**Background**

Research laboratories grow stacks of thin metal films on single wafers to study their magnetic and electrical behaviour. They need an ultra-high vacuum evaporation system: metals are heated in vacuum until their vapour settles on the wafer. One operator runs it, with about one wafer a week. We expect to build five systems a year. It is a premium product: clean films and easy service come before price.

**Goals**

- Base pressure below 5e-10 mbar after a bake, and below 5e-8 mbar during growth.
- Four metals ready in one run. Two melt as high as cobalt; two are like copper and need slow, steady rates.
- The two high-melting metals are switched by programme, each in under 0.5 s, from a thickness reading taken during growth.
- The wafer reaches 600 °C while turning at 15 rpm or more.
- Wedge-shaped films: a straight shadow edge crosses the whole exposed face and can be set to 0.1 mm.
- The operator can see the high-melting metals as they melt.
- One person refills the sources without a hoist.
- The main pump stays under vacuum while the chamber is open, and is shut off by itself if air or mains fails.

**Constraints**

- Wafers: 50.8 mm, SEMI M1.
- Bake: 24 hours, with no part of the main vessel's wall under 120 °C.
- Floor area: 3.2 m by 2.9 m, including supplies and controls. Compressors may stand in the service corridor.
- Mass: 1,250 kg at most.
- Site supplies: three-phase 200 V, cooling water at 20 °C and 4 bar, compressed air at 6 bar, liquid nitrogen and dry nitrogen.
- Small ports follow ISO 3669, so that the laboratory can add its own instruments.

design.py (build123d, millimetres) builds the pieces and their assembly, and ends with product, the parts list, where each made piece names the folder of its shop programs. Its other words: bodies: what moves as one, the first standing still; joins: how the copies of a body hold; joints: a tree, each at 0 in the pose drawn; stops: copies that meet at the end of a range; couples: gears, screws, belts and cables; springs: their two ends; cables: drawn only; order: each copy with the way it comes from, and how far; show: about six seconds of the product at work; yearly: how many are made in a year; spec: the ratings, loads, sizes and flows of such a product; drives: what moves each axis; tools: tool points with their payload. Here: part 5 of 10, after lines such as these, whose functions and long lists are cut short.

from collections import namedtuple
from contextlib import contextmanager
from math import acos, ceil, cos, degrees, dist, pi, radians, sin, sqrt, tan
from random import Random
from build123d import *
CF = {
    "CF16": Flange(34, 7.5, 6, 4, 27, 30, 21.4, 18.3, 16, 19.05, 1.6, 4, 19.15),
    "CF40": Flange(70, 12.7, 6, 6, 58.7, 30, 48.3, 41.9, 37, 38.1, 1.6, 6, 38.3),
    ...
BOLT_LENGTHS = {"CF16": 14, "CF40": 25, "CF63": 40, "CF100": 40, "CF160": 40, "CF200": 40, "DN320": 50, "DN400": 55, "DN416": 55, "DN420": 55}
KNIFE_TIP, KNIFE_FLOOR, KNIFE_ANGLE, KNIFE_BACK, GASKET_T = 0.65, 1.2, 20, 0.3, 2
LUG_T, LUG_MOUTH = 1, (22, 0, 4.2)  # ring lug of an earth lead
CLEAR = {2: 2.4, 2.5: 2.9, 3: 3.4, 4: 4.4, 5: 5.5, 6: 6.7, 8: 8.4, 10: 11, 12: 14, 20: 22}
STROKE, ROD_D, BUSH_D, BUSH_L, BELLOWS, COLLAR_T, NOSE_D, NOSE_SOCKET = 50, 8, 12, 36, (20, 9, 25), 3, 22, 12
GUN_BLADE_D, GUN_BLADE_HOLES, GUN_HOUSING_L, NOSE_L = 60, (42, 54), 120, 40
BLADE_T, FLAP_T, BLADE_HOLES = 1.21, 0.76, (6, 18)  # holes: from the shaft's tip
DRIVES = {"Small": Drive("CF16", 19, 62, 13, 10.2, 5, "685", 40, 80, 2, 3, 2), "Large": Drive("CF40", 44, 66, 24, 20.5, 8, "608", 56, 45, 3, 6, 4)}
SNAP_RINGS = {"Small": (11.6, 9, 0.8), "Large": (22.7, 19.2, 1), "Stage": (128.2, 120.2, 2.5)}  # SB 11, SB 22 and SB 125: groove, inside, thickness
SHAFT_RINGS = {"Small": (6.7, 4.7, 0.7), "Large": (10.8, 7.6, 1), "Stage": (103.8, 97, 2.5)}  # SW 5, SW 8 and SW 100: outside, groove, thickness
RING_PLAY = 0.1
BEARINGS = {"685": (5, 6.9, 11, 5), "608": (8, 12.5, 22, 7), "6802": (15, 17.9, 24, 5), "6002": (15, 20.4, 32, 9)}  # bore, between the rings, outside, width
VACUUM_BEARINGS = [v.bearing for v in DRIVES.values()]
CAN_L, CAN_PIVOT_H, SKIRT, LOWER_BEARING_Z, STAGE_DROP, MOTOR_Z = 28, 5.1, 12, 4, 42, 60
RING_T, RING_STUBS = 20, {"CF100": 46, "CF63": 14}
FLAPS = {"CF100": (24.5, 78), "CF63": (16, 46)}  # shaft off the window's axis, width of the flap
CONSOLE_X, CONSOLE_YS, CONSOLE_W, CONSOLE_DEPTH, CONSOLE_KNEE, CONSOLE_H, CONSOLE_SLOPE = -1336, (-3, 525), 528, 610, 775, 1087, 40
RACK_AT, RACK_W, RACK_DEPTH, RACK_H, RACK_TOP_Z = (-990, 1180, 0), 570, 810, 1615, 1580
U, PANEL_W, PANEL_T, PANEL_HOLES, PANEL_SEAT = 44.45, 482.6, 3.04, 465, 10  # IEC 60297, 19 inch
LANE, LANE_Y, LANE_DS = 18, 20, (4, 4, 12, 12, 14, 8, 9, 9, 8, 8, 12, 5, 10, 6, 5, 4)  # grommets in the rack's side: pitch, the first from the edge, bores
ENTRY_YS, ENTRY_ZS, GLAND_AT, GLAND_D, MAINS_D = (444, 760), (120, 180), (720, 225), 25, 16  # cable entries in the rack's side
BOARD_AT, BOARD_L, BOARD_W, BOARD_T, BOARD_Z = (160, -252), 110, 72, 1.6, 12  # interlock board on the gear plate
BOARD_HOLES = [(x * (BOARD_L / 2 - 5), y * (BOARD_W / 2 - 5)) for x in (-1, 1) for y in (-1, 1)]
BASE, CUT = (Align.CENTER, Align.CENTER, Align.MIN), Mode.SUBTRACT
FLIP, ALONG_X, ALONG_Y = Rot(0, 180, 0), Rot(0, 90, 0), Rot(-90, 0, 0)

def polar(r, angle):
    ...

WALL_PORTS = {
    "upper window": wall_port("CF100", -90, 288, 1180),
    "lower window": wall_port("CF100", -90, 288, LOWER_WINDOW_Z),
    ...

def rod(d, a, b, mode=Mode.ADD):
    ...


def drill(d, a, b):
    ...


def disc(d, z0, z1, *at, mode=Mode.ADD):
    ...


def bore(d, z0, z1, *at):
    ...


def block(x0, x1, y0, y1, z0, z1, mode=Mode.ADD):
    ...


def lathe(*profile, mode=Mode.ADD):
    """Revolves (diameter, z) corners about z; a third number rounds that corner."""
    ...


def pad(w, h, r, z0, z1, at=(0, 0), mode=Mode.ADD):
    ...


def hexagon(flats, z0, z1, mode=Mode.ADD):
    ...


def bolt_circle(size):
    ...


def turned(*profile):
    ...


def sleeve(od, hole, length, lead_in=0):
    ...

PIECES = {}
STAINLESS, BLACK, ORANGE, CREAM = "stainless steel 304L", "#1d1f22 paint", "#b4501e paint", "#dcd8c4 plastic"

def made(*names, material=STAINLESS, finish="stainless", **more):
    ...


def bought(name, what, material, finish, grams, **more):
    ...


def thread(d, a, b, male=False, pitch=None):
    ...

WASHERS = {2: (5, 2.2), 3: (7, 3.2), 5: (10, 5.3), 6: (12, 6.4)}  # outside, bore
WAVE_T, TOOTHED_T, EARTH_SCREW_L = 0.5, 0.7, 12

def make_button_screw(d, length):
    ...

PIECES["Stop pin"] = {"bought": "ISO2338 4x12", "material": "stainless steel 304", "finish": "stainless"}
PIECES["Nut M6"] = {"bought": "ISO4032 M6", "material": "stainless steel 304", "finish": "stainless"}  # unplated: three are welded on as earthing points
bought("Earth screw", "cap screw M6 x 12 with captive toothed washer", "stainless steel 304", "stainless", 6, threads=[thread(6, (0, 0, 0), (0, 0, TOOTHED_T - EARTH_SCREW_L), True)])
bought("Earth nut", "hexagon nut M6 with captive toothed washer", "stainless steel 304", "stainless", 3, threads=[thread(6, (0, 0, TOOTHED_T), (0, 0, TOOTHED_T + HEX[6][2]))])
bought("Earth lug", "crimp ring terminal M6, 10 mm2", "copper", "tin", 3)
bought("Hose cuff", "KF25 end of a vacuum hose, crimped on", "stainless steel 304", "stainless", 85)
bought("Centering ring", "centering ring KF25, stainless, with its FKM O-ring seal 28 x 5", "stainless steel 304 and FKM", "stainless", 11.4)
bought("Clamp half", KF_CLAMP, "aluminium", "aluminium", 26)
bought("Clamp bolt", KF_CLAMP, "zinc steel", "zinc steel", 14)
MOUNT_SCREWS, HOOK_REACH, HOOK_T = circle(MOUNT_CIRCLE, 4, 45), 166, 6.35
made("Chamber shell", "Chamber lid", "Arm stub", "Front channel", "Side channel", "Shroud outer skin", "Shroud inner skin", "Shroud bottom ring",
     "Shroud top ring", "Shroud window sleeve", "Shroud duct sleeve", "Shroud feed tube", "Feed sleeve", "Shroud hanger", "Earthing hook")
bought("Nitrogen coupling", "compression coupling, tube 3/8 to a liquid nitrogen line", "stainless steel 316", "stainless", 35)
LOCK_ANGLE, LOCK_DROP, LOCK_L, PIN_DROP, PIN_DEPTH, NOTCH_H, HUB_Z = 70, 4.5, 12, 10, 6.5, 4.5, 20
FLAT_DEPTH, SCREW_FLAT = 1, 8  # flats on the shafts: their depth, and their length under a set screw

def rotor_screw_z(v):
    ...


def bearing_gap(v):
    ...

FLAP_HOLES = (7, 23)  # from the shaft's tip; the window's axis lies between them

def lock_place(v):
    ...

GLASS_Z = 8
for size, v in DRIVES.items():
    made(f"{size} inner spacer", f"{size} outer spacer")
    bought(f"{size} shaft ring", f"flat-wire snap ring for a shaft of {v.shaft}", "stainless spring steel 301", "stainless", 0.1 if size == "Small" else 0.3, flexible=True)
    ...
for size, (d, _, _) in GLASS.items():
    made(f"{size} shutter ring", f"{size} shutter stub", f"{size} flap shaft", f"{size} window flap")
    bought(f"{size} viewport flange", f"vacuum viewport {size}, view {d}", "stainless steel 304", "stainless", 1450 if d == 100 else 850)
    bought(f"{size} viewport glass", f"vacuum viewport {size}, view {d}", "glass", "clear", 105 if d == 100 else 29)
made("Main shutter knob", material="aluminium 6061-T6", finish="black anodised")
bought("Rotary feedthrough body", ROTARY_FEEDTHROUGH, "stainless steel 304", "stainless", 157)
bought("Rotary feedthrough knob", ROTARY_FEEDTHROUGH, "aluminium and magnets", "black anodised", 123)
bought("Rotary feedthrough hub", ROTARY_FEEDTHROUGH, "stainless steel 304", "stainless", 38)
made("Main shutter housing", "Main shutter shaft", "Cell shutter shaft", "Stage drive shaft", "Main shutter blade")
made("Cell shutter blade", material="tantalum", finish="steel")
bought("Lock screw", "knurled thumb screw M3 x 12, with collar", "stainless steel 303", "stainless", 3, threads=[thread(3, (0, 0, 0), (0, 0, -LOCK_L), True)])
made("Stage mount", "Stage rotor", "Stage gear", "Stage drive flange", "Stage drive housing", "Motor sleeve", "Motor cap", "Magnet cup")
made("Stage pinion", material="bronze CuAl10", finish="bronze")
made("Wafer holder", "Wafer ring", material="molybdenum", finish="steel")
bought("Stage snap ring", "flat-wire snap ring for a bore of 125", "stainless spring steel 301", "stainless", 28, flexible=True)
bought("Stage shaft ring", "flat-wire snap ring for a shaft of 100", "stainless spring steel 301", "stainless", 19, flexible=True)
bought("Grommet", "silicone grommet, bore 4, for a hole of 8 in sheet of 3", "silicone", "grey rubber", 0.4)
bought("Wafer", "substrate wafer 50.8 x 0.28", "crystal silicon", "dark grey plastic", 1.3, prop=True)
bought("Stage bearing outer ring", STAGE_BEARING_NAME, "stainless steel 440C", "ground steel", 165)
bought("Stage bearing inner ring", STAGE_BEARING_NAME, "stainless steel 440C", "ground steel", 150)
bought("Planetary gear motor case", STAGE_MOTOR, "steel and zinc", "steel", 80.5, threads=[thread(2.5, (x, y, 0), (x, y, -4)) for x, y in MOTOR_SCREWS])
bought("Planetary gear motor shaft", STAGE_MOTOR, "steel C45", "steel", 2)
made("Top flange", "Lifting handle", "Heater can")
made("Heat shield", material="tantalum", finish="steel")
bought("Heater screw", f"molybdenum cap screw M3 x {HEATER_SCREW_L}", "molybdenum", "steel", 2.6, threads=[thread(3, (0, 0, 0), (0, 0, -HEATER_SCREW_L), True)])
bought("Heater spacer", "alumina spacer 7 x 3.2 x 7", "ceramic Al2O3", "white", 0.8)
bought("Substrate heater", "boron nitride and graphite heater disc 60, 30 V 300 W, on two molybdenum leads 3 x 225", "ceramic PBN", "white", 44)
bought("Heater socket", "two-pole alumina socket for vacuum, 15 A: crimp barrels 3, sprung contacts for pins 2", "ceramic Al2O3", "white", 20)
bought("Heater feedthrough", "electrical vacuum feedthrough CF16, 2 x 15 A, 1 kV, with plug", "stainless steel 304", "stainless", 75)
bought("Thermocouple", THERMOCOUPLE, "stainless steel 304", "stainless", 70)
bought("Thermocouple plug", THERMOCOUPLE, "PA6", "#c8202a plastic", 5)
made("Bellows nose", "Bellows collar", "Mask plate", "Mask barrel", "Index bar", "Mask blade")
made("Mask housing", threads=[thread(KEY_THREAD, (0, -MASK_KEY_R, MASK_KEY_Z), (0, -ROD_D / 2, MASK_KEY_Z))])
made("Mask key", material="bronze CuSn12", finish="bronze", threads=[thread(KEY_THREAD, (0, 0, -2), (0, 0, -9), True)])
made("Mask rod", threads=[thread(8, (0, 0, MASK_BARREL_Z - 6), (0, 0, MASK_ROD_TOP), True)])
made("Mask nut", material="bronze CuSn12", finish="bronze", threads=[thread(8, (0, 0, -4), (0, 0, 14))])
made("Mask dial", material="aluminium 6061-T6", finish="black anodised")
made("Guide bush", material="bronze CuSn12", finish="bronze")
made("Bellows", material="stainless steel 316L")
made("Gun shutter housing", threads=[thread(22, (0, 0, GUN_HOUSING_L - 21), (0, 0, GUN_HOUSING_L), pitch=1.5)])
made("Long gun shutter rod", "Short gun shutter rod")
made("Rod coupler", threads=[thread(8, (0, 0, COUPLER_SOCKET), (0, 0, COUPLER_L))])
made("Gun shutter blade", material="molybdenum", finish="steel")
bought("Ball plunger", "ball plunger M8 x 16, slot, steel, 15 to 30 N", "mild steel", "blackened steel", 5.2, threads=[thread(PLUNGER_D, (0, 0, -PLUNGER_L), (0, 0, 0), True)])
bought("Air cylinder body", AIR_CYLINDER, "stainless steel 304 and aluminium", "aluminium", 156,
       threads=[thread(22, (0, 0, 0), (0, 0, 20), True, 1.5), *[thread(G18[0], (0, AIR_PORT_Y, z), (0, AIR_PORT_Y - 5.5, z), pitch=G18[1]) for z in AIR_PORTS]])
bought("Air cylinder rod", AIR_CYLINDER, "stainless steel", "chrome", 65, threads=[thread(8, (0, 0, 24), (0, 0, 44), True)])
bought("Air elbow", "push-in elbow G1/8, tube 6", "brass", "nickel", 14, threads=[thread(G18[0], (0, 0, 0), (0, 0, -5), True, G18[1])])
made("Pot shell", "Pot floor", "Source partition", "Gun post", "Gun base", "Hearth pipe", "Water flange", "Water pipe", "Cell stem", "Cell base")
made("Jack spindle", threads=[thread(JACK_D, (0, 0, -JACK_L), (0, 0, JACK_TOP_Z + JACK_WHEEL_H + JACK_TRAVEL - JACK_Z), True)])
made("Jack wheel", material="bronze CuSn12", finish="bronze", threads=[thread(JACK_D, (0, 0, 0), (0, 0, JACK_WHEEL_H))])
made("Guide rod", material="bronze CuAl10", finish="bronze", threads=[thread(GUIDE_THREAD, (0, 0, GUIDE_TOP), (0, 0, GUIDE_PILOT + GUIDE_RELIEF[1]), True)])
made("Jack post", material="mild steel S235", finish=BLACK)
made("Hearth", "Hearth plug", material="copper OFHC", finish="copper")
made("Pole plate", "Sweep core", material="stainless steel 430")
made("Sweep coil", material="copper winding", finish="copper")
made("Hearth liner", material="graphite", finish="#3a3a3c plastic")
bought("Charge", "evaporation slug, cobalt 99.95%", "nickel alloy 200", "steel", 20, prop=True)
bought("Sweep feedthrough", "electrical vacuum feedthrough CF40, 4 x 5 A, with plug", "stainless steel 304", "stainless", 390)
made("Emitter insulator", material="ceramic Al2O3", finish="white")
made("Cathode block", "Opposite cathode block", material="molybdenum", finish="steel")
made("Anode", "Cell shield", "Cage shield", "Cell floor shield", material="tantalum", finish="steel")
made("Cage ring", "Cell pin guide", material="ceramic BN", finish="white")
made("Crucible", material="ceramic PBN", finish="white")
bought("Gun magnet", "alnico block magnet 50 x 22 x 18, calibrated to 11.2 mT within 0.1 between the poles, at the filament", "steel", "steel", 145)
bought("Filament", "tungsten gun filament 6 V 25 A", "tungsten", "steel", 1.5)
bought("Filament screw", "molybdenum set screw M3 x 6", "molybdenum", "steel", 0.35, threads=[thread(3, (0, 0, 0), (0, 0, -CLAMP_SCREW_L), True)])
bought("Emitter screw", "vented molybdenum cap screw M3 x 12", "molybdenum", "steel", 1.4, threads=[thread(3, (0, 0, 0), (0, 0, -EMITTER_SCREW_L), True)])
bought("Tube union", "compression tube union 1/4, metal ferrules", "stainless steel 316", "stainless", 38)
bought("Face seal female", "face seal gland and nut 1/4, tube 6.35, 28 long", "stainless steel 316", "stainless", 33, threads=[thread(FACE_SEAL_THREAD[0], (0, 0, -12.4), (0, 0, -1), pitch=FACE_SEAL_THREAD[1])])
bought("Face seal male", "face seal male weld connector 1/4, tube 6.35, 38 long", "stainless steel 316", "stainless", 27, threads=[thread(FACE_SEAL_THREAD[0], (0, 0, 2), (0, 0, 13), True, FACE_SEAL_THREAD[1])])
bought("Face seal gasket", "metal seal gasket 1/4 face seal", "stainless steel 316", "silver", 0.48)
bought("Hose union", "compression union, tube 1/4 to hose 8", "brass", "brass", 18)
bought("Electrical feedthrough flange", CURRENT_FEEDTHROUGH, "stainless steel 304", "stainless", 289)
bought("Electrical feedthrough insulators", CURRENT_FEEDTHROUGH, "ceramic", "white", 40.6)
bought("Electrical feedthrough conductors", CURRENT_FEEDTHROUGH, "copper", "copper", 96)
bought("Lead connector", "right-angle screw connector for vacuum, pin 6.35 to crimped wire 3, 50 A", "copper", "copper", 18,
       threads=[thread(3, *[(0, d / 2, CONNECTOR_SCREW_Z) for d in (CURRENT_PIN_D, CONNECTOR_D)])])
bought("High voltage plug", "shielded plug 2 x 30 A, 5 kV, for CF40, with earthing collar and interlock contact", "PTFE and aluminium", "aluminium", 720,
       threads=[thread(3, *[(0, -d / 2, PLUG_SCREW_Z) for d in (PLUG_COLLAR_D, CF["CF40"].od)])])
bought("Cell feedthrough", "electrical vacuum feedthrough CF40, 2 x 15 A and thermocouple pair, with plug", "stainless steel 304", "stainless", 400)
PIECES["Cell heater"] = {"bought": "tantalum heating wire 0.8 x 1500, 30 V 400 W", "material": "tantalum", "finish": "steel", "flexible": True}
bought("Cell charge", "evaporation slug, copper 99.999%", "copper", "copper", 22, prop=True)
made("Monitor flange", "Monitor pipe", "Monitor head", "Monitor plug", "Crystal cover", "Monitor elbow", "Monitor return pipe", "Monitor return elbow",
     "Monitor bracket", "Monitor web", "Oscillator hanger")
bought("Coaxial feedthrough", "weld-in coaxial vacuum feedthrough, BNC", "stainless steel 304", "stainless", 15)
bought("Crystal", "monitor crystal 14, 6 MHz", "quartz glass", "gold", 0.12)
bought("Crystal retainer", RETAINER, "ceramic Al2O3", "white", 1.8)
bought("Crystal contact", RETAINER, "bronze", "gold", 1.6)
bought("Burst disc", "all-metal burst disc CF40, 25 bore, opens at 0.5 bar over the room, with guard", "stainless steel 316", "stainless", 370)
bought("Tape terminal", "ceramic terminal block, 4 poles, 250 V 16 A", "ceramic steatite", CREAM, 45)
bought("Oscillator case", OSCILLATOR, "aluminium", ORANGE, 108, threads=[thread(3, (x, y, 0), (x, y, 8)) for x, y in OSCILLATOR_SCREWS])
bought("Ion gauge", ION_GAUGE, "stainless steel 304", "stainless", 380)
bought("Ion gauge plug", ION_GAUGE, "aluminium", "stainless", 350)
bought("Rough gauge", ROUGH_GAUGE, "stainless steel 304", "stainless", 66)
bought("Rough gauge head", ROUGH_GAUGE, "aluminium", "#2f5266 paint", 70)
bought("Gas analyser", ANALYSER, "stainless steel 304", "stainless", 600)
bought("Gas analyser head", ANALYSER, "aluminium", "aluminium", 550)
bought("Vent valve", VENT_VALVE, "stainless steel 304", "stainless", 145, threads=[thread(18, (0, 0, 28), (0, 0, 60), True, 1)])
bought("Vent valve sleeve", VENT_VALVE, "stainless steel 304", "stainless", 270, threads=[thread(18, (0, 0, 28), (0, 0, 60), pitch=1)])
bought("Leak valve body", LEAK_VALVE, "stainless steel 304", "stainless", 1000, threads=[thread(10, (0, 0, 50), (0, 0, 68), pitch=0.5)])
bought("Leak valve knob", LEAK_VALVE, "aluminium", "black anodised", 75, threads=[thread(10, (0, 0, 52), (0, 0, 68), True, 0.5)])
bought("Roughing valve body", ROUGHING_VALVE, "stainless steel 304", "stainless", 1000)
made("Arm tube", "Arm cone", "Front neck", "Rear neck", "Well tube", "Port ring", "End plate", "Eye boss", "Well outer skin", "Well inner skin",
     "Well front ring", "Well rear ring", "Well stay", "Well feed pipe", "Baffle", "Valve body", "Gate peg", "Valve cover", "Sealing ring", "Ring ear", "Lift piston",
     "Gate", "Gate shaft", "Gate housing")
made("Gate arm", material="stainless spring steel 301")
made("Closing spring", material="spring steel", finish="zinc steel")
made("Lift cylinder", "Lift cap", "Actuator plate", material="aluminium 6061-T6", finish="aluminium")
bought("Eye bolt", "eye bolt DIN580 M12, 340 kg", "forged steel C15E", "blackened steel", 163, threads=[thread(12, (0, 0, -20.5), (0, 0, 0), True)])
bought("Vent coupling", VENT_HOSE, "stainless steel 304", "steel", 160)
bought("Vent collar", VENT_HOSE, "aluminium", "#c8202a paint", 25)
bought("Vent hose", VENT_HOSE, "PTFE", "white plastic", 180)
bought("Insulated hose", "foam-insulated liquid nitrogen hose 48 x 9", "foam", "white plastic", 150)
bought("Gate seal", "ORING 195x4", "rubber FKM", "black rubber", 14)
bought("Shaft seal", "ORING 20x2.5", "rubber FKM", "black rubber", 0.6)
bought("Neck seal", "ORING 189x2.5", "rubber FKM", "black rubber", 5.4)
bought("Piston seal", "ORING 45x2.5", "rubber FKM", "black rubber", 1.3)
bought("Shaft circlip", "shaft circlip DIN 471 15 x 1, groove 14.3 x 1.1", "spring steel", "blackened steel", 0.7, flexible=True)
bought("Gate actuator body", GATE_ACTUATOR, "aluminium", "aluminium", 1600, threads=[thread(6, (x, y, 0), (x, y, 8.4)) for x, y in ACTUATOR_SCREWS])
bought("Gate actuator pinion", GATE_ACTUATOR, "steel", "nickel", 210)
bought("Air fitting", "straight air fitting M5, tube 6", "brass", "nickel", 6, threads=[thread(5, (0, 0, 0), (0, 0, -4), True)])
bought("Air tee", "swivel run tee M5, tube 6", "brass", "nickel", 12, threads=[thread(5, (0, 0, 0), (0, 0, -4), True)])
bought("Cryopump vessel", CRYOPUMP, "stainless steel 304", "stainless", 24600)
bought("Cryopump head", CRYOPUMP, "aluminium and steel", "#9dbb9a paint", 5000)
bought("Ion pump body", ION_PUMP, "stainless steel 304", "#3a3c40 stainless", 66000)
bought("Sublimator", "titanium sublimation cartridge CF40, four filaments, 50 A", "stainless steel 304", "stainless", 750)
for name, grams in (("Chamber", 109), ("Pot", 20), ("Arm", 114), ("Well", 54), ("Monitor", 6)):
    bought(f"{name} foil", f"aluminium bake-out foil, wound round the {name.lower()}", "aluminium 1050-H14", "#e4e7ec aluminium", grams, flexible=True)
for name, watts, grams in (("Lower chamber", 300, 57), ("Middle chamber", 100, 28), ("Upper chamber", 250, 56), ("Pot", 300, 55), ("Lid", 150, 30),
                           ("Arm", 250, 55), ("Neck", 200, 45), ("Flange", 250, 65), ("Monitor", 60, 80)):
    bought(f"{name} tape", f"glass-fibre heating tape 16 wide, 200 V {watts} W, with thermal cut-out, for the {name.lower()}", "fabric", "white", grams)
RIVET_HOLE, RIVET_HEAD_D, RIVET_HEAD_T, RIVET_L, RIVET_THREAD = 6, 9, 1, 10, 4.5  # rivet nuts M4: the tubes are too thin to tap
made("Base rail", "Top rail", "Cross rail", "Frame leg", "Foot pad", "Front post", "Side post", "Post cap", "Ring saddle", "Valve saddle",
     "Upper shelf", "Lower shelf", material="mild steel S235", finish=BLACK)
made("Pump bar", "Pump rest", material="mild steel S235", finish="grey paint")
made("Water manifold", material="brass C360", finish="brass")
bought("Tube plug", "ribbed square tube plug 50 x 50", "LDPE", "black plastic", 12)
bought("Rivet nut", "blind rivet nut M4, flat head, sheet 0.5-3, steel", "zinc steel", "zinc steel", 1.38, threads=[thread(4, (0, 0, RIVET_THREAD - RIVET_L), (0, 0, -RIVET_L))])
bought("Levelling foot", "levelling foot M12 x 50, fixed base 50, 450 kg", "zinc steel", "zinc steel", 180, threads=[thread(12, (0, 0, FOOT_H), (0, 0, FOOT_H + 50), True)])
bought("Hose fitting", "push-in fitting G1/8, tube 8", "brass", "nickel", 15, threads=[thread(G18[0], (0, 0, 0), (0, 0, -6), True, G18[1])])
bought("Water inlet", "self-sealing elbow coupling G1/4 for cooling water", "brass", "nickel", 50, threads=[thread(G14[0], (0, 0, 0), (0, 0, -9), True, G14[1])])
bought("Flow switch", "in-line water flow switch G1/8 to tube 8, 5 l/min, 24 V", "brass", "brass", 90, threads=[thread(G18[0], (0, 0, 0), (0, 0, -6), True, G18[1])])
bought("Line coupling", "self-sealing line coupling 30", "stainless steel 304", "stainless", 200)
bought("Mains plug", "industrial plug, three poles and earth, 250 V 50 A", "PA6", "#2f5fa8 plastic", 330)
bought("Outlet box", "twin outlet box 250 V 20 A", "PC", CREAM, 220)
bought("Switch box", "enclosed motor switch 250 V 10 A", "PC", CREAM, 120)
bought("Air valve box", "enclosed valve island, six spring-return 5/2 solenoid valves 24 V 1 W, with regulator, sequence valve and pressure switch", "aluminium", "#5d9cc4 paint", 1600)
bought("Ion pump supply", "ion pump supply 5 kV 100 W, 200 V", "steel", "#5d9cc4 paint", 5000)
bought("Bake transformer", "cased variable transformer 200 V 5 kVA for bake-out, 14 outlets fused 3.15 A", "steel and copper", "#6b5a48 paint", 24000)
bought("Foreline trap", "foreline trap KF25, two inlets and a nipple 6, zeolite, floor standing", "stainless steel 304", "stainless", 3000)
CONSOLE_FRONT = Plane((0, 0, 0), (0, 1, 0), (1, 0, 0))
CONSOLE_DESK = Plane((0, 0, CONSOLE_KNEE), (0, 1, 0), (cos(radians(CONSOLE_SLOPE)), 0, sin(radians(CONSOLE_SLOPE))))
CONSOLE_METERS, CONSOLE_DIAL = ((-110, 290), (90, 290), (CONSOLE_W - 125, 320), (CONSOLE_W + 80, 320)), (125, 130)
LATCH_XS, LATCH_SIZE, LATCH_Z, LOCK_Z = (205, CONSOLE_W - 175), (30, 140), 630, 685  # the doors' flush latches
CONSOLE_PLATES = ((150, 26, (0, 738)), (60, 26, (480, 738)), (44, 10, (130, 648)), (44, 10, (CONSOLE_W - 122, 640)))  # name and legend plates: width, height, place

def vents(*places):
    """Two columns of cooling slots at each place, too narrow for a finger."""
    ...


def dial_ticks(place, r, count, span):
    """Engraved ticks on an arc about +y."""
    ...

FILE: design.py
def make_gun_supply_meters():
    with BuildPart() as meters:
        with Locations(CONSOLE_DESK):
            for x, y in CONSOLE_METERS:
                block(x - 48, x + 48, y - 18, y + 40, 3, 18)
                dial_ticks(Pos(x, y - 28, 18), 56, 6, 80)
            disc(120, 3, 5, CONSOLE_DIAL)
            dial_ticks(Pos(*CONSOLE_DIAL, 5), 52, 11, 300)
            block(312, 396, 368, 388, 3, 4)  # name plate
        with Locations(CONSOLE_FRONT):
            disc(18, 5, 14, *[(x, LOCK_Z) for x in LATCH_XS])  # the latches' locks
    return meters.part


def console_controls():
    left, right = 130, CONSOLE_W - 122
    with BuildPart() as controls:
        with Locations(CONSOLE_DESK):
            for x, y in CONSOLE_METERS:
                block(x - 48, x + 48, y - 42, y - 18, 3, 19)
            disc(84, 5, 22, CONSOLE_DIAL)
        with Locations(CONSOLE_FRONT):
            for x in (left, right):
                block(x - 16, x + 16, 686, 706, 3, 14)
            disc(34, 3, 24, (left, 615), (left, 550))
            disc(18, 3, 16, (70, 602))  # pilot lamp
            for wide, high, (x, y) in CONSOLE_PLATES:
                block(x - wide / 2, x + wide / 2, y - high / 2, y + high / 2, 3, 4)
            block(right - 16, right + 16, 540, 608, 3, 10)
            block(right - 6, right + 6, 570, 584, 10, 28)
    return controls.part


RACK_UNITS = {"Gauge controller": (6, 300), "Thickness controller": (3, 300), "Heater supply": (3, 400), "Operator panel": (13, 0),
              "Cell supply": (4, 400), "Sublimator supply": (4, 400)}  # from the top: height in U, depth
RACK_ZS = {name: RACK_TOP_Z - U * (sum(h for h, _ in list(RACK_UNITS.values())[:k]) + high / 2) for k, (name, (high, _)) in enumerate(RACK_UNITS.items())}
GEAR_PLATE_Y, GEAR_PLATE_Z, GEAR_PLATE_T, GEAR_PLATE_HOLES = RACK_DEPTH - 40, 620, 6.35, [(x * PANEL_HOLES / 2, y * 280) for x in (-1, 1) for y in (-1, 1)]
STOP_AT, ISOLATOR_AT, ISOLATOR_DEPTH, STANDOFF_D, BOARD_CORNER = (150, 200), (-150, 200), 47, 4.2, 3
SCREEN_AT, SCREEN_SIZE, SCREEN_VIEW, SCREEN_PIN, RESET_AT = (0, 200), (163, 129, 18), (115, 86), (4, 30), (150, 120)
PLATE_EARTH_AT, PANEL_EARTH_AT, RACK_EARTH_AT, RACK_FLOOR = (45, -110), (-90, 155), (-60, 690), 110
SIDE_LOCKS, RACK_SCREW_L = [(y, z) for y in (26, RACK_DEPTH - 20) for z in (200, RACK_H - 150)], 11.4
RACK_METERS = (-170, -95, 55), (-85, 10, 50), (105, 185, 60)  # left, right and lower edge of each
MODULE_SEAM_XS, MODULE_SCREW_XS = (-177, 72, 208), (-200, -120, -55, 45, 95, 190)
Device = namedtuple("Device", "what wide high deep nose shoulder grams ways", defaults=[1])
RAIL_DEVICES = {
    "Main breaker": Device("rail breaker 3-pole C40 240 V, with earth-leakage trip 30 mA", 71.2, 85, 68, 45, 44, 340),
    "Load breaker": Device("rail breaker 2-pole C25 240 V", 35.6, 85, 68, 45, 44, 136),
    "Control breaker": Device("rail breaker 2-pole C10 240 V", 35.6, 85, 68, 45, 44, 136),
    "Contactor": Device("rail contactor 3-pole 25 A, coil 24 V DC, with mirror contact", 45, 85, 97, 51, 68, 330),
    "Control supply": Device("rail supply 200 V to 24 V 5 A", 40, 125, 113, 110, 100, 432),
    "Safety relay": Device("two-channel rail safety relay 24 V, two safety contacts, feedback loop, monitored reset", 22.5, 100, 115, 80, 95, 193),
    "Controller": Device("rail PLC 24 V, 14 in, 10 relay outputs on one common, 3 analogue inputs, thermocouple input, Ethernet", 110, 100, 75, 70, 55, 599),
    "Terminal strip": Device("14 rail feed-through terminals 10 mm2 57 A", 10.2, 48, 42, 33, 32, 196, 14),
    "Signal terminal strip": Device("29 rail feed-through terminals 2.5 mm2", 5.2, 48, 42, 33, 32, 203, 29),
    "Earth terminal strip": Device("12 rail earth terminals 10 mm2", 10.2, 48, 42, 33, 32, 240, 12),
    "End clip": Device("rail end clip, screwed", 8, 44, 28, 20, 16, 7),
}
RAIL_L, RAIL_H, RAIL_SCREWS = 440, 7.5, ((-193, 0), (193, 0))  # IEC 60715, 35 x 7.5
BRANCHES = [*3 * ["Load breaker"], *4 * ["Control breaker"]]
POLE_PITCH, COMB_H, COMB_T, COMB_PIN, COMB_FEED_H = RAIL_DEVICES["Load breaker"].wide / 2, 15, 18, (4, 11, 2), 32  # the comb busbar over them
RAIL_ROWS = {190: ["Main breaker", *BRANCHES], 10: [*4 * ["Contactor"], "Control supply", "Safety relay", "Controller"],
             -170: ["Terminal strip", "Earth terminal strip", "Signal terminal strip"]}  # by height on the plate


def panel_holes(name):
    return [(x * PANEL_HOLES / 2, y * (RACK_UNITS[name][0] * U / 2 - 38.1)) for x in (-1, 1) for y in (-1, 1)]


RACK_HOLES = [((x, PANEL_SEAT, RACK_ZS[name] + y), (x, PANEL_SEAT + 14, RACK_ZS[name] + y)) for name in RACK_UNITS for x, y in panel_holes(name)]
RACK_HOLES += [((x, GEAR_PLATE_Y, GEAR_PLATE_Z + y), (x, GEAR_PLATE_Y + 14, GEAR_PLATE_Z + y)) for x, y in GEAR_PLATE_HOLES]
RACK_EARTH = (*RACK_EARTH_AT, RACK_FLOOR), (*RACK_EARTH_AT, RACK_FLOOR - 15)


def make_rack_frame():
    half = RACK_W / 2 - 2
    with BuildPart() as frame:
        block(-half, half, 0, RACK_DEPTH - 2, 0, RACK_H - 22)
        block(-225, 225, 0, RACK_DEPTH, RACK_FLOOR, RACK_TOP_Z, CUT)
        block(-243, 243, 0, PANEL_SEAT, RACK_FLOOR, RACK_TOP_Z + 1, CUT)
        block(-half, half, 40, GEAR_PLATE_Y, RACK_FLOOR, RACK_TOP_Z, CUT)
        for a, b in RACK_HOLES:
            drill(5, a, b)
        drill(6, *RACK_EARTH)
    return frame.part


def make_rack_covers():
    half = RACK_W / 2
    with BuildPart() as covers:
        block(2 - half, half, 12, RACK_DEPTH, 60, RACK_H - 26)
        block(2 - half, half - 2, 0, RACK_DEPTH - 2, 0, RACK_H, CUT)
        block(half - 2, half, *ENTRY_YS, *ENTRY_ZS, CUT)
        drill(GLAND_D + 0.3, (half - 2, *GLAND_AT), (half, *GLAND_AT))
        vents(*[Pos(0, RACK_DEPTH, z) * ALONG_Y for z in (200, RACK_H - 150)])
        block(-half, half, 0, RACK_DEPTH, RACK_H - 22, RACK_H)
    return covers.part


def make_rack_side_panel():
    """Its four quarter-turn locks take a key; it comes off for breakers and wiring, and no cable passes it"""
    half = RACK_W / 2
    with BuildPart() as panel:
        block(-half, 2 - half, 12, RACK_DEPTH, 60, RACK_H - 26)
        for y, z in SIDE_LOCKS:
            rod(18, (-half - 3, y, z), (-half, y, z))
    return panel.part


def make_rack_screw():
    with BuildPart() as screw:
        add(Pos(0, 0, 12 - RACK_SCREW_L) * make_button_screw(5, 12))
        disc(WASHERS[5][0], 0, 12 - RACK_SCREW_L)
    return screw.part


def make_cable_entry():
    """Its origin is its first grommet, on the cover's face; a lip holds it behind the sheet."""
    high, wide = (b - a for a, b in (ENTRY_ZS, ENTRY_YS))
    with BuildPart() as entry:
        for over, z0, z1 in ((10, 0, 4), (0, -2, 0), (1.6, -4, -2)):
            pad(high + over, wide + over, 1, z0, z1, (0, wide / 2 - LANE_Y))
        for k, d in enumerate(LANE_DS):
            bore(d, -4, 4, (0, k * LANE))
    return entry.part


def make_mains_gland():
    with BuildPart() as gland:
        lathe((0, -9), (GLAND_D, -9), (GLAND_D, 22), (30, 22), (22, 30), (0, 30))
        for z0, z1 in ((0, 6), (10, 22)):
            hexagon(33, z0, z1)
        bore(MAINS_D, -9, 30)
    return gland.part


def make_gland_nut():
    with BuildPart() as nut:
        hexagon(32, 0, 6)
        bore(GLAND_D, 0, 6)
    return nut.part


def rack_panel(name):
    """Its back lies on z = 0 and y is up."""
    high, depth = RACK_UNITS[name]
    pad(PANEL_W, high * U - 0.8, 2, 0, PANEL_T)
    bore(6.5, 0, PANEL_T, *panel_holes(name))
    if depth:
        block(-215, 215, 4 - high * U / 2, high * U / 2 - 4, -depth, 0)
    if name == "Gauge controller":  # the seams between its modules, and their screws
        for x in MODULE_SEAM_XS:
            block(x - 0.6, x + 0.6, -high * U, high * U, 1, PANEL_T, CUT)
        disc(6, PANEL_T, PANEL_T + 2, *[(x, side * (high * U / 2 - 10)) for x in MODULE_SCREW_XS for side in (-1, 1)])
    if name == "Operator panel":
        bore(22.3, 0, PANEL_T, STOP_AT, ISOLATOR_AT, SCREEN_AT, RESET_AT)  # IEC 60947-5-1
        bore(SCREEN_PIN[0] + 0.3, 0, PANEL_T, (SCREEN_AT[0] + SCREEN_PIN[1], SCREEN_AT[1]))
        bore(6.5, 0, PANEL_T, PANEL_EARTH_AT)


def display_and_knobs():
    block(-20, 110, -5, 35, PANEL_T, 6)
    disc(24, PANEL_T, 22, (-160, 0), (-90, 0), (170, 0))


def make_rack_unit(name):
    with BuildPart() as unit:
        rack_panel(name)
        if name.endswith("supply") or name == "Thickness controller":
            display_and_knobs()
    return unit.part


def make_gear_plate():
    with BuildPart() as plate:
        pad(PANEL_W, 600, 5, 0, GEAR_PLATE_T)
        bore(CLEAR[6], 0, GEAR_PLATE_T, *GEAR_PLATE_HOLES, PLATE_EARTH_AT)
        bore(4, 0, GEAR_PLATE_T, *[(x, y) for x, _ in RAIL_SCREWS for y in RAIL_ROWS])
        with Locations(BOARD_AT):
            bore(STANDOFF_D, 0, GEAR_PLATE_T, *BOARD_HOLES)
    return plate.part


def make_standoff():
    return sleeve(STANDOFF_D, 3, BOARD_Z)


def make_interlock_board():
    """Three relays, for water, vacuum and the high-voltage plugs, whose contacts lie in series in the line to the gun contactors' coils."""
    with BuildPart() as board:
        pad(BOARD_L, BOARD_W, BOARD_CORNER, 0, BOARD_T)
        bore(3.2, 0, BOARD_T, *BOARD_HOLES)
    return board.part


def make_mounting_rail():
    with BuildPart() as rail:
        block(-RAIL_L / 2, RAIL_L / 2, -13.5, 13.5, 0, RAIL_H)
        block(-RAIL_L / 2, RAIL_L / 2, -17.5, 17.5, RAIL_H - 1, RAIL_H)
        block(-RAIL_L, RAIL_L, -12.5, 12.5, 1, RAIL_H, CUT)
        bore(CLEAR[4], 0, 1, *RAIL_SCREWS)
    return rail.part

def make_rail_device(name):
    """Its origin lies on the rail's face; two lips take the rail's flanges."""
    v = RAIL_DEVICES[name]
    wide = v.wide * v.ways
    with BuildPart() as case:
        block(0, wide, -v.high / 2, v.high / 2, -5.5, v.shoulder)
        block(0, wide, -v.nose / 2, v.nose / 2, 0, v.deep)
        block(0, wide, -16, 16, -5.5, 0, CUT)
        block(0, wide, -17.5, 17.5, -1, 0, CUT)
        for k in range(1, v.ways):  # seams between the terminals of a strip
            block(k * v.wide - 0.2, k * v.wide + 0.2, -v.high, v.high, v.shoulder - 2, v.deep, CUT)
        if name in BRANCHES:  # the upper clamps
            with Locations((0, v.high / 2, v.shoulder / 2)):
                comb_pins(2, CUT)
    return case.part


def comb_pins(count, mode=Mode.ADD):
    with Locations(*[((k + 0.5) * POLE_PITCH, -COMB_PIN[1] / 2) for k in range(count)]):
        Box(*COMB_PIN, mode=mode)


def make_comb_busbar():
    """Its pins take the three phases in turn, one to each pole of the branch breakers; each phase has a feed terminal for one wire."""
    count = 2 * len(BRANCHES)
    with BuildPart() as comb:
        block(0, count * POLE_PITCH, 0, COMB_H, -COMB_T / 2, COMB_T / 2)
        comb_pins(count)
        for k in range(3):
            block(k * POLE_PITCH + 1, (k + 1) * POLE_PITCH - 1, COMB_H, COMB_FEED_H, -COMB_T / 2, COMB_T / 2)
    return comb.part


def make_touch_panel():
    """For a hole of 22.3, like the buttons; a pin keeps it from turning."""
    wide, high, thick = SCREEN_SIZE
    with BuildPart() as screen:
        pad(wide, high, 6, 0, thick)
        pad(*SCREEN_VIEW, 1, thick - 1, thick, mode=CUT)
        lathe((0, -40), (20, -40), (20, -13), (22, -13), (22, 0), (0, 0))
        disc(SCREEN_PIN[0], -PANEL_T, 0, (SCREEN_PIN[1], 0))
    return screen.part


def make_reset_button():
    return turned((0, -47), (20, -47), (20, -13), (22, -13), (22, 0), (29.5, 0), (29.5, 11), (24.5, 11), (24.5, 7), (23.5, 7), (23.5, 11, 1), (0, 11))


def make_stop_button_body():
    """For a hole of 22.3; its contacts lie behind the nut."""
    return turned((0, -47), (20, -47), (20, -13), (22, -13), (22, 0), (60, 0), (60, 3), (29.5, 3), (29.5, 11), (12.1, 11), (12.1, -5), (0, -5))


def make_stop_button_head():
    return turned((0, 0), (12, 0), (12, 20), (40, 20), (40, 31), (28, 39), (0, 39))


def make_isolator_body():
    """Its contacts lie behind the panel, and its neck takes the nut in front."""
    with BuildPart() as body:
        pad(48, 64, 3, -ISOLATOR_DEPTH, -PANEL_T)
        disc(22, -PANEL_T, 11)
        bore(12.1, -5, 11)
    return body.part


def make_isolator_head():
    with BuildPart() as grip:
        lathe((0, -5), (12, -5), (12, 11.5), (44, 11.5), (44, 17), (0, 17))
        pad(12, 52, 4, 17, 36)
    return grip.part


def make_switch_nut():
    return sleeve(29, 22, 6)


def make_gauge_controller_meters():
    with BuildPart() as meters:
        for x0, x1, y0 in RACK_METERS:
            block(x0, x1, y0, 105, PANEL_T, 14)
            dial_ticks(Pos((x0 + x1) / 2, 48, 14), 46, 6, 80)
    return meters.part


def make_gauge_controller_knobs():
    with BuildPart() as knobs:
        for x0, x1, y1 in RACK_METERS[:2]:
            block(x0, x1, y1 - 26, y1, PANEL_T, 15)
        disc(32, PANEL_T, 26, (45, 5))
        disc(20, PANEL_T, 22, (-195, 10), (150, 5), (190, 5))
        disc(9, PANEL_T, 16, (100, 5), (100, -35), (150, -35), (200, 40))
    return knobs.part


VANE_PUMP, RACK = "rotary vane pump 16 m3/h, KF25, 550 W, with mist filter", "19-inch cabinet 33U, 570 x 810"
GUN_SUPPLY = "two-bay console supply for two electron guns, each 4 kV 3 kW, 200 V"
bought("Vane pump oil box", VANE_PUMP, "aluminium and cast iron", ORANGE, 14500)
bought("Vane pump body", VANE_PUMP, "aluminium and steel", BLACK, 15500)
bought("Gun supply case", GUN_SUPPLY, "steel and copper", BLACK, 216800)
bought("Gun supply panels", GUN_SUPPLY, "steel", "#2f5266 paint", 22000)
bought("Gun supply meters", GUN_SUPPLY, "acrylic", "#cfd2d0 plastic", 800)
bought("Rack frame", RACK, "steel", BLACK, 32000, threads=[thread(6, *RACK_EARTH), *[thread(5, a, b) for a, b in RACK_HOLES]])
bought("Rack covers", RACK, "steel", "#4f7fa3 paint", 21000)
bought("Rack side panel", RACK, "steel", "#4f7fa3 paint", 9000)
bought("Rack screw", "rack screw M5 x 12 with captive toothed washer", "zinc steel", "zinc steel", 3, threads=[thread(5, (0, 0, 0), (0, 0, -RACK_SCREW_L), True)])
for name, what, grams in (("Gauge controller", "ion gauge and analyser controller, 200 V 150 W", 12000), ("Thickness controller", "quartz thickness controller, 200 V 30 W", 5000),
                          ("Heater supply", "heater and stage motor supply with temperature control, 200 V 400 W", 9000),
                          ("Cell supply", "two-channel cell supply with temperature control, 200 V 900 W", 15000), ("Sublimator supply", "sublimator supply 50 A, 200 V 400 W", 14000)):
    bought(name, f"19-inch {what}", "steel and aluminium", "#aaa89c paint", grams)
bought("Gauge controller meters", PIECES["Gauge controller"]["bought"], "acrylic", "#cfd2d0 plastic", 200)
bought("Gauge controller knobs", PIECES["Gauge controller"]["bought"], "bakelite", "black plastic", 120)
made("Operator panel", material="aluminium 5052-H32", finish="#aaa89c paint")
made("Gear plate", material="aluminium 5052-H32", finish="aluminium")
made("Interlock board", material="FR4", finish="green plastic")
PIECES["Standoff"] = {"bought": f"STANDOFF M3x{BOARD_Z}"}
bought("Mains gland", "cable gland M25 x 1.5 with strain relief, for 13 to 18", "PA6", "grey plastic", 22, threads=[thread(GLAND_D, (0, 0, 0), (0, 0, -9), True, 1.5)])
bought("Gland nut", "lock nut M25 x 1.5 for a cable gland", "PA6", "grey plastic", 3, threads=[thread(GLAND_D, (0, 0, 0), (0, 0, 6), pitch=1.5)])
bought("Cable entry", "split cable entry 316 x 60 for sheet of 2, 16 grommets with strain relief", "rubber EPDM", "black rubber", 170)
bought("Comb busbar", "insulated comb busbar, 3 phases, 14 pins at 17.8, 63 A, with three feed terminals 25 mm2", "PA6-GF30 V0 and copper", "light grey plastic", 190)
bought("Touch panel", "operator touch panel 5.7 inch for a 22 mm hole, 24 V 7 W, Ethernet", "PC-ABS V0", "dark grey plastic", 410, threads=[thread(22, (0, 0, -13), (0, 0, 0), True, 1.5)])
bought("Reset button", "push button for a 22 mm hole, spring return, 1 NO", "PA6", "blue plastic", 31, threads=[thread(22, (0, 0, -13), (0, 0, 0), True, 1.5)])
bought("Mounting rail", "top-hat rail 35 x 7.5 x 440", "zinc steel", "zinc steel", 150)
for name, v in RAIL_DEVICES.items():
    bought(name, v.what, "PA6-GF30 V0", "#7fae3c plastic" if name == "Earth terminal strip" else "light grey plastic", v.grams)
for name, what, grams, neck in (("Stop button", "latching emergency stop for a 22 mm hole, head 40, 2 NC", 42, (-13, 0)), ("Isolator", "main switch for a 22 mm hole, 3-pole 40 A, with detent", 170, (-2, 11))):
    bought(f"{name} body", what, "PA6", "yellow plastic", grams, threads=[thread(22, *[(0, 0, z) for z in neck], True, 1.5)])
    bought(f"{name} head", what, "PA6", "red plastic", 16)
bought("Switch nut", "fixing ring M22 x 1.5", "PA6", "grey plastic", 2, threads=[thread(22, (0, 0, 0), (0, 0, 6), pitch=1.5)])

# ---------------------------------------------------------------- where each copy stands, what holds it, and the order of assembly
PLACES, BODIES, JOINS, STEPS = {}, {"frame": []}, [], [[]]
LUGS = {}  # where each earth lead starts
TUBES = {}  # size, length and mitre of each port tube
JOINTS, STOPS, COUPLES, SPRINGS, MOTORS, MATES = [], [], [], [], [], []


def point(place, x=0, y=0, z=0):
    return (place * Pos(x, y, z)).position


def way(place, x=0, y=0, z=1):
    return point(place, x, y, z) - place.position


def listed(vector):
    return [round(c, 5) for c in vector]


def copy(piece, place, body=None, **joins):
    """One more copy; each keyword names a join and the copy, or copies, at its other side."""
    PLACES.setdefault(piece, []).append(place)
    name = f"{piece}-{len(PLACES[piece])}"
    if body:
        BODIES.setdefault(body, []).append(name)
    for kind, others in joins.items():
        JOINS.extend([name, other, kind] for other in ([others] if isinstance(others, str) else others))
    return name


def step(copies, *moves, **more):
    """moves: the way out from the copies' place."""
    if not STEPS[-1] or not moves:
        STEPS[-1].append({"put": copies, **more})
    elif len(moves) == 1:
        STEPS[-1].append({"put": copies, "from": listed(Vector(moves[0]).normalized()), "travel": round(Vector(moves[0]).length, 1), **more})
    else:
        STEPS[-1].append({"put": copies, "path": [listed(move) for move in moves], **more})
    return copies


def fit(piece, place, *moves, body=None, **joins):
    """A copy and its step; a move that is a number runs along the copy's own z."""
    return step([copy(piece, place, body, **joins)], *[way(place) * m if isinstance(m, (int, float)) else m for m in moves])[0]


def unit(place, pieces, *moves):
    """The pieces of a bought unit, in one step."""
    return step([copy(piece, place) for piece in pieces], *moves)


@contextmanager
def aside(name, *moves):
    """What is built on the bench and then put in as one."""
    STEPS.append([])
    yield
    steps, first = STEPS.pop(), not STEPS[-1]
    STEPS[-1].append({"group": name, "steps": steps})
    step([f"@{name}"], *(() if first else moves))


STANDARDS = {"Hex bolt": "ISO4017", "Cap screw": "ISO4762", "Vented screw": "ISO4762", "Button screw": "ISO7380", "Set screw": "ISO4026", "Stud": "ROD"}


def screws(kind, d, length, places, body=None, then=()):
    """then: the rest of the way out, for screws that are set inside a vessel."""
    piece = f"{kind} M{d}x{length}"
    PIECES[piece] = {"bought": f"{STANDARDS[kind]} M{d}x{length}", "material": "stainless steel 304", "finish": "stainless"}
    return step([copy(piece, place, body) for place in places], way(places[0]) * (length + 0.5), *then)


def spots(place, z, points):
    return [place * Pos(x, y, z) for x, y in points]


def facing(place, at, out):
    """At a point of a piece, with z along out."""
    return place * Plane(at, z_dir=out).location


def nut(d, place, move, **joins):
    PIECES.setdefault(f"Nut M{d}", {"bought": f"ISO4032 M{d}"})
    return fit(f"Nut M{d}", place, move, **joins)


def locked_screws(kind, d, length, places, body=None, then=()):
    """On wave washers, where the grip is too short to keep its preload."""
    PIECES[f"Wave washer M{d}"] = {"bought": f"DIN137 M{d}", "material": "stainless spring steel 301"}
    step([copy(f"Wave washer M{d}", place, body) for place in places], way(places[0]) * length, *then)
    screws(kind, d, length, [place * Pos(0, 0, WAVE_T) for place in places], body, then)


def lug(name, place):
    """On bare metal: the coat is masked under it."""
    LUGS[name] = facing(place, LUG_MOUTH, (1, 0, 0))
    fit("Earth lug", place, 20)


def earth_stud(name, place):
    lug(name, place)
    fit("Earth screw", place * Pos(0, 0, LUG_T), EARTH_SCREW_L)


def earth_bolt(name, place, thick):
    """Through a plate, with lug and nut on the side of place."""
    screws("Cap screw", 6, 14, [place * Pos(0, 0, -thick) * FLIP])
    lug(name, place)
    fit("Earth nut", place * Pos(0, 0, LUG_T), 20)


def rivet_nuts(places, tube):
    """Gives the places on their heads."""
    step([copy("Rivet nut", place, crimp=tube) for place in places], way(places[0]) * 20)
    return [place * Pos(0, 0, RIVET_HEAD_T) for place in places]


def bearing(size, place, move, body, shaft=(), seat=()):
    hole, _, od, width = BEARINGS[size]
    for ring in ("inner", "outer"):
        what = f"vacuum ball bearing {size}, {hole} x {od} x {width}, 440C, open, dry lubricated with WS2" if size in VACUUM_BEARINGS else f"BEARING {size}"
        PIECES[f"Bearing {size} {ring} ring"] = {"bought": what, "material": "stainless steel 440C", "finish": "ground steel"}
    return step([copy(f"Bearing {size} inner ring", place, body, press=shaft), copy(f"Bearing {size} outer ring", place, press=seat)], way(place) * move)


def weld_flange(size, place, move, tapped=True, **joins):
    piece = f"{size} {'tapped' if tapped else 'plain'} flange"
    made(piece, finish="#b9a27c stainless" if size in ("DN416", "DN320") else "stainless")
    return fit(piece, place, move, **joins)


def port_tube(size, length, place, move, mitre=0, **joins):
    piece = f"{size} tube {length}" + (f" mitre {mitre}" if mitre else " long")
    TUBES[piece] = size, length, mitre
    made(piece)
    return fit(piece, place, move, **joins)


def weld_port(port, *walls):
    inward = port.face * FLIP
    tube = port_tube(port.size, port.length, inward * Pos(0, 0, CF[port.size].land), -port.length - 40, port.mitre, weld=walls)
    return tube, weld_flange(port.size, inward, -30, weld=tube)


def gasket(size, face):
    f = CF[size]
    grams = round(pi / 4 * (f.recess ** 2 - f.gasket ** 2) * GASKET_T * 0.00896, 1)
    bought(f"{size} gasket", f"CF copper gasket {size}", "copper", "copper", grams)
    return fit(f"{size} gasket", face, 20)


def bolts(size, face, between=0, under=None, lots=1, outward=0, aslant=None):
    """Through the flange that lies on face, and what lies between, into the tapped one.
    under: what one of the heads clamps as well; lots: from how many sides they are brought, where something stands behind them; outward: from how far;
    aslant: the azimuths from which single bolts pass between the ports."""
    f = CF[size]
    length = BOLT_LENGTHS[size] + between
    places = [face * Pos(x, y, f.thick + between + (under or {}).get(k, 0)) for k, (x, y) in enumerate(bolt_circle(size))]
    for k in range(0, f.bolts, f.bolts // lots):
        side = way(face, *bolt_circle(size)[k], 0).normalized()
        then = [(*polar(f.od, aslant[k]), 0)] if k in (aslant or {}) else [side * outward] * bool(outward)
        screws("Cap screw" if size == "CF16" else "Hex bolt", f.bolt, length, places[k:k + f.bolts // lots], then=then)


@contextmanager
def sealed(size, face, lots=1, outward=0, aslant=None):
    gasket(size, face)
    yield
    bolts(size, face, lots=lots, outward=outward, aslant=aslant)


def bolt_on(size, face, pieces, travel=40, lots=1):
    with sealed(size, face, lots):
        return unit(face, pieces, way(face) * travel)


def blank_off(port):
    made(f"{port.size} blank")
    bolt_on(port.size, port.face, [f"{port.size} blank"])


def joint(name, kind, place, **more):
    JOINTS.append({"name": name, "type": kind, "on": "frame", "moves": name, "at": listed(place.position), "axis": listed(way(place)), **more})


def mate(name, kind, face):
    MATES.append([name, kind, listed(face.position), listed(way(face))])


def hand_valve(name, port, piece, grip, turns):
    pair = [*bolt_on(port.size, port.face, [piece], lots=6), fit(grip, port.face, 70, body=name)]
    joint(name, "screw", port.face, pitch=PIECES[grip]["threads"][0]["pitch"], range=[0, 360 * turns], holds_by=pair)


def rotor(size, body, shaft_piece, place):
    """Shaft, bearings and inner magnet, shut into their housing."""
    v = DRIVES[size]
    with aside(f"{body} rotor", way(place) * -110):
        fit(shaft_piece, place, body=body)
        fit(f"{size} shaft ring", place * Pos(0, 0, LOWER_BEARING_Z - SHAFT_RINGS[size][2]), 90, body=body)
        bearing(v.bearing, place * Pos(0, 0, LOWER_BEARING_Z), 90, body)
        spacers = place * Pos(0, 0, LOWER_BEARING_Z + BEARINGS[v.bearing][3])
        fit(f"{size} inner spacer", spacers, 90, body=body)
        fit(f"{size} outer spacer", spacers, 90)
        bearing(v.bearing, spacers * Pos(0, 0, bearing_gap(v)), 40, body)
        magnet = fit(f"{size} rotor magnet", place, 30, body=body)
        screws("Set screw", 3, v.set_screw, [facing(place, (0, v.shaft / 2 - FLAT_DEPTH + v.set_screw, rotor_screw_z(v)), (0, 1, 0))], body)
    fit(f"{size} snap ring", place * Pos(0, 0, LOWER_BEARING_Z - SNAP_RINGS[size][2] - RING_PLAY), -280)
    return magnet


def hand_drive(size, name, shaft_piece, face, travel, at_end=False, aslant=None):
    """A knob-turned shutter drive on face, at the start or the end of its swing; gives the place of its shaft."""
    v = DRIVES[size]
    start = -v.swing if at_end else 0
    shaft = face * Rot(0, 0, -start)
    neck_end = shaft * Pos(0, 0, v.neck_z)
    if size == "Large":
        with sealed(v.flange, face), aside(f"{name} drive", way(face) * travel):
            housing = fit("Main shutter housing", face)
            inner = rotor(size, name, shaft_piece, shaft)
            pin = fit("Stop pin", face * Pos(v.neck / 2 - PIN_DEPTH, 0, v.neck_z - PIN_DROP) * ALONG_X, 20, press=housing)
        with aside(f"{name} knob", way(face) * 55):
            knob = fit("Main shutter knob", neck_end, body=name)
            fit("Large knob magnet", neck_end * Pos(0, 0, 0.5), -40, body=name, glue=knob, magnet=inner)
        screws("Button screw", 5, 6, [face * Pos(0, 0, v.neck_z + CAN_L + CAN_PIVOT_H)])
        lock = fit("Lock screw", neck_end * lock_place(v), LOCK_L + 1, body=name)
    else:
        with sealed(v.flange, face, lots=6, aslant=aslant), aside(f"{name} drive", way(face) * travel):
            housing = pin = copy("Rotary feedthrough body", face)
            knob = lock = copy("Rotary feedthrough knob", neck_end, name)
            _, _, hub = step([housing, knob, copy("Rotary feedthrough hub", shaft, name)])
            fit(shaft_piece, shaft, -30, body=name, press=hub)  # by its knurl
    joint(name, "hinge", face, range=[start, start + v.swing], holds_by=[lock, housing])
    STOPS.extend({"joint": name, "at": end, "between": [knob, pin]} for end in (start, start + v.swing))
    return shaft


def blade_on(size, name, piece, shaft, reach, way_out):
    v = DRIVES[size]
    flat = shaft * Pos(0, v.shaft / 2 - FLAT_DEPTH, -reach)
    fit(piece, flat, -40, body=name)
    locked_screws("Vented screw", v.screw, v.shaft, [facing(flat, (0, BLADE_T, z), (0, 1, 0)) for z in BLADE_HOLES], name, way_out)


def window(name, roll, side=1, is_open=False, hook=None):
    """side: on which side of the window's axis the flap's shaft lies."""
    size, face = WALL_PORTS[name][:2]
    ring, out, body = face * Pos(0, 0, RING_T / 2) * Rot(0, 0, roll) * Rot(90 - 90 * side, 0, 0), CF[size].od / 2 + RING_STUBS[size], f"{name} shutter"
    drive = ring * Plane((out, FLAPS[size][0], 0), (0, 1, 0), (1, 0, 0)).location * Rot(0, 0, min(side, 0) * DRIVES["Small"].swing)
    gasket(size, face)
    with aside(f"{name} ring", way(face) * 60):
        fit(f"{size} shutter stub", drive * FLIP, -20, weld=fit(f"{size} shutter ring", ring * Pos(0, 0, -RING_T / 2)))
        shaft = hand_drive("Small", body, f"{size} flap shaft", drive, out + 25, is_open or side < 0)
        flap = shaft * Pos(0, DRIVES["Small"].shaft / 2 - FLAT_DEPTH, -out) * ALONG_Y
        fit(f"{size} window flap", flap, *([4, way(face) * -70] if is_open else [30]), body=body)
        locked_screws("Vented screw", 2, 5, spots(flap, FLAP_T, [(0, z - sum(FLAP_HOLES) / 2) for z in FLAP_HOLES]), body)
    outer = face * Pos(0, 0, RING_T)
    gasket(size, outer)
    step([copy(f"{size} viewport flange", outer), copy(f"{size} viewport glass", outer * Pos(0, 0, GLASS_Z))], way(face) * 30)
    if hook:
        root = outer * Pos(*bolt_circle(size)[hook], CF[size].thick)
        fit("Earthing hook", root, 20)
        earth_bolt("hook", root * Pos(-HOOK_REACH, 0, 0) * FLIP * Rot(0, 0, -90), HOOK_T)
    bolts(size, face, RING_T, {hook: HOOK_T})


def sealed_rod(name, housing, rod_piece, face):
    """Housing, nose, bush, bellows and rod of a push drive."""
    nose = fit("Bellows nose", face, -30, weld=fit(housing, face))
    fit("Guide bush", face * Pos(0, 0, -BUSH_L), -50, press=nose)
    bellows, end = fit("Bellows", face * Pos(0, 0, -NOSE_L) * FLIP, 30, weld=nose), -NOSE_L - BELLOWS[2]
    SPRINGS.append({"copy": bellows, "from": ["frame", listed(point(face, z=-NOSE_L))], "to": [name, listed(point(face, z=end))]})
    with aside(f"{name} push rod", way(face) * -200):
        bar = fit(rod_piece, face, body=name)
        fit("Bellows collar", face * Pos(0, 0, end - COLLAR_T), -200, body=name, weld=bar)
    return bar


@contextmanager
def nipple(name, face, length, lots=3):
    """A CF40 tube with a flange at each end; gives its tube before the far flange goes on."""
    land = CF["CF40"].land
    with sealed("CF40", face, lots), aside(f"{name} nipple", way(face) * 30):
        tube = port_tube("CF40", length - 2 * land, face * Pos(0, 0, land), 20, weld=weld_flange("CF40", face, 0, False))
        yield tube
        weld_flange("CF40", face * Pos(0, 0, length) * FLIP, -20, weld=tube)
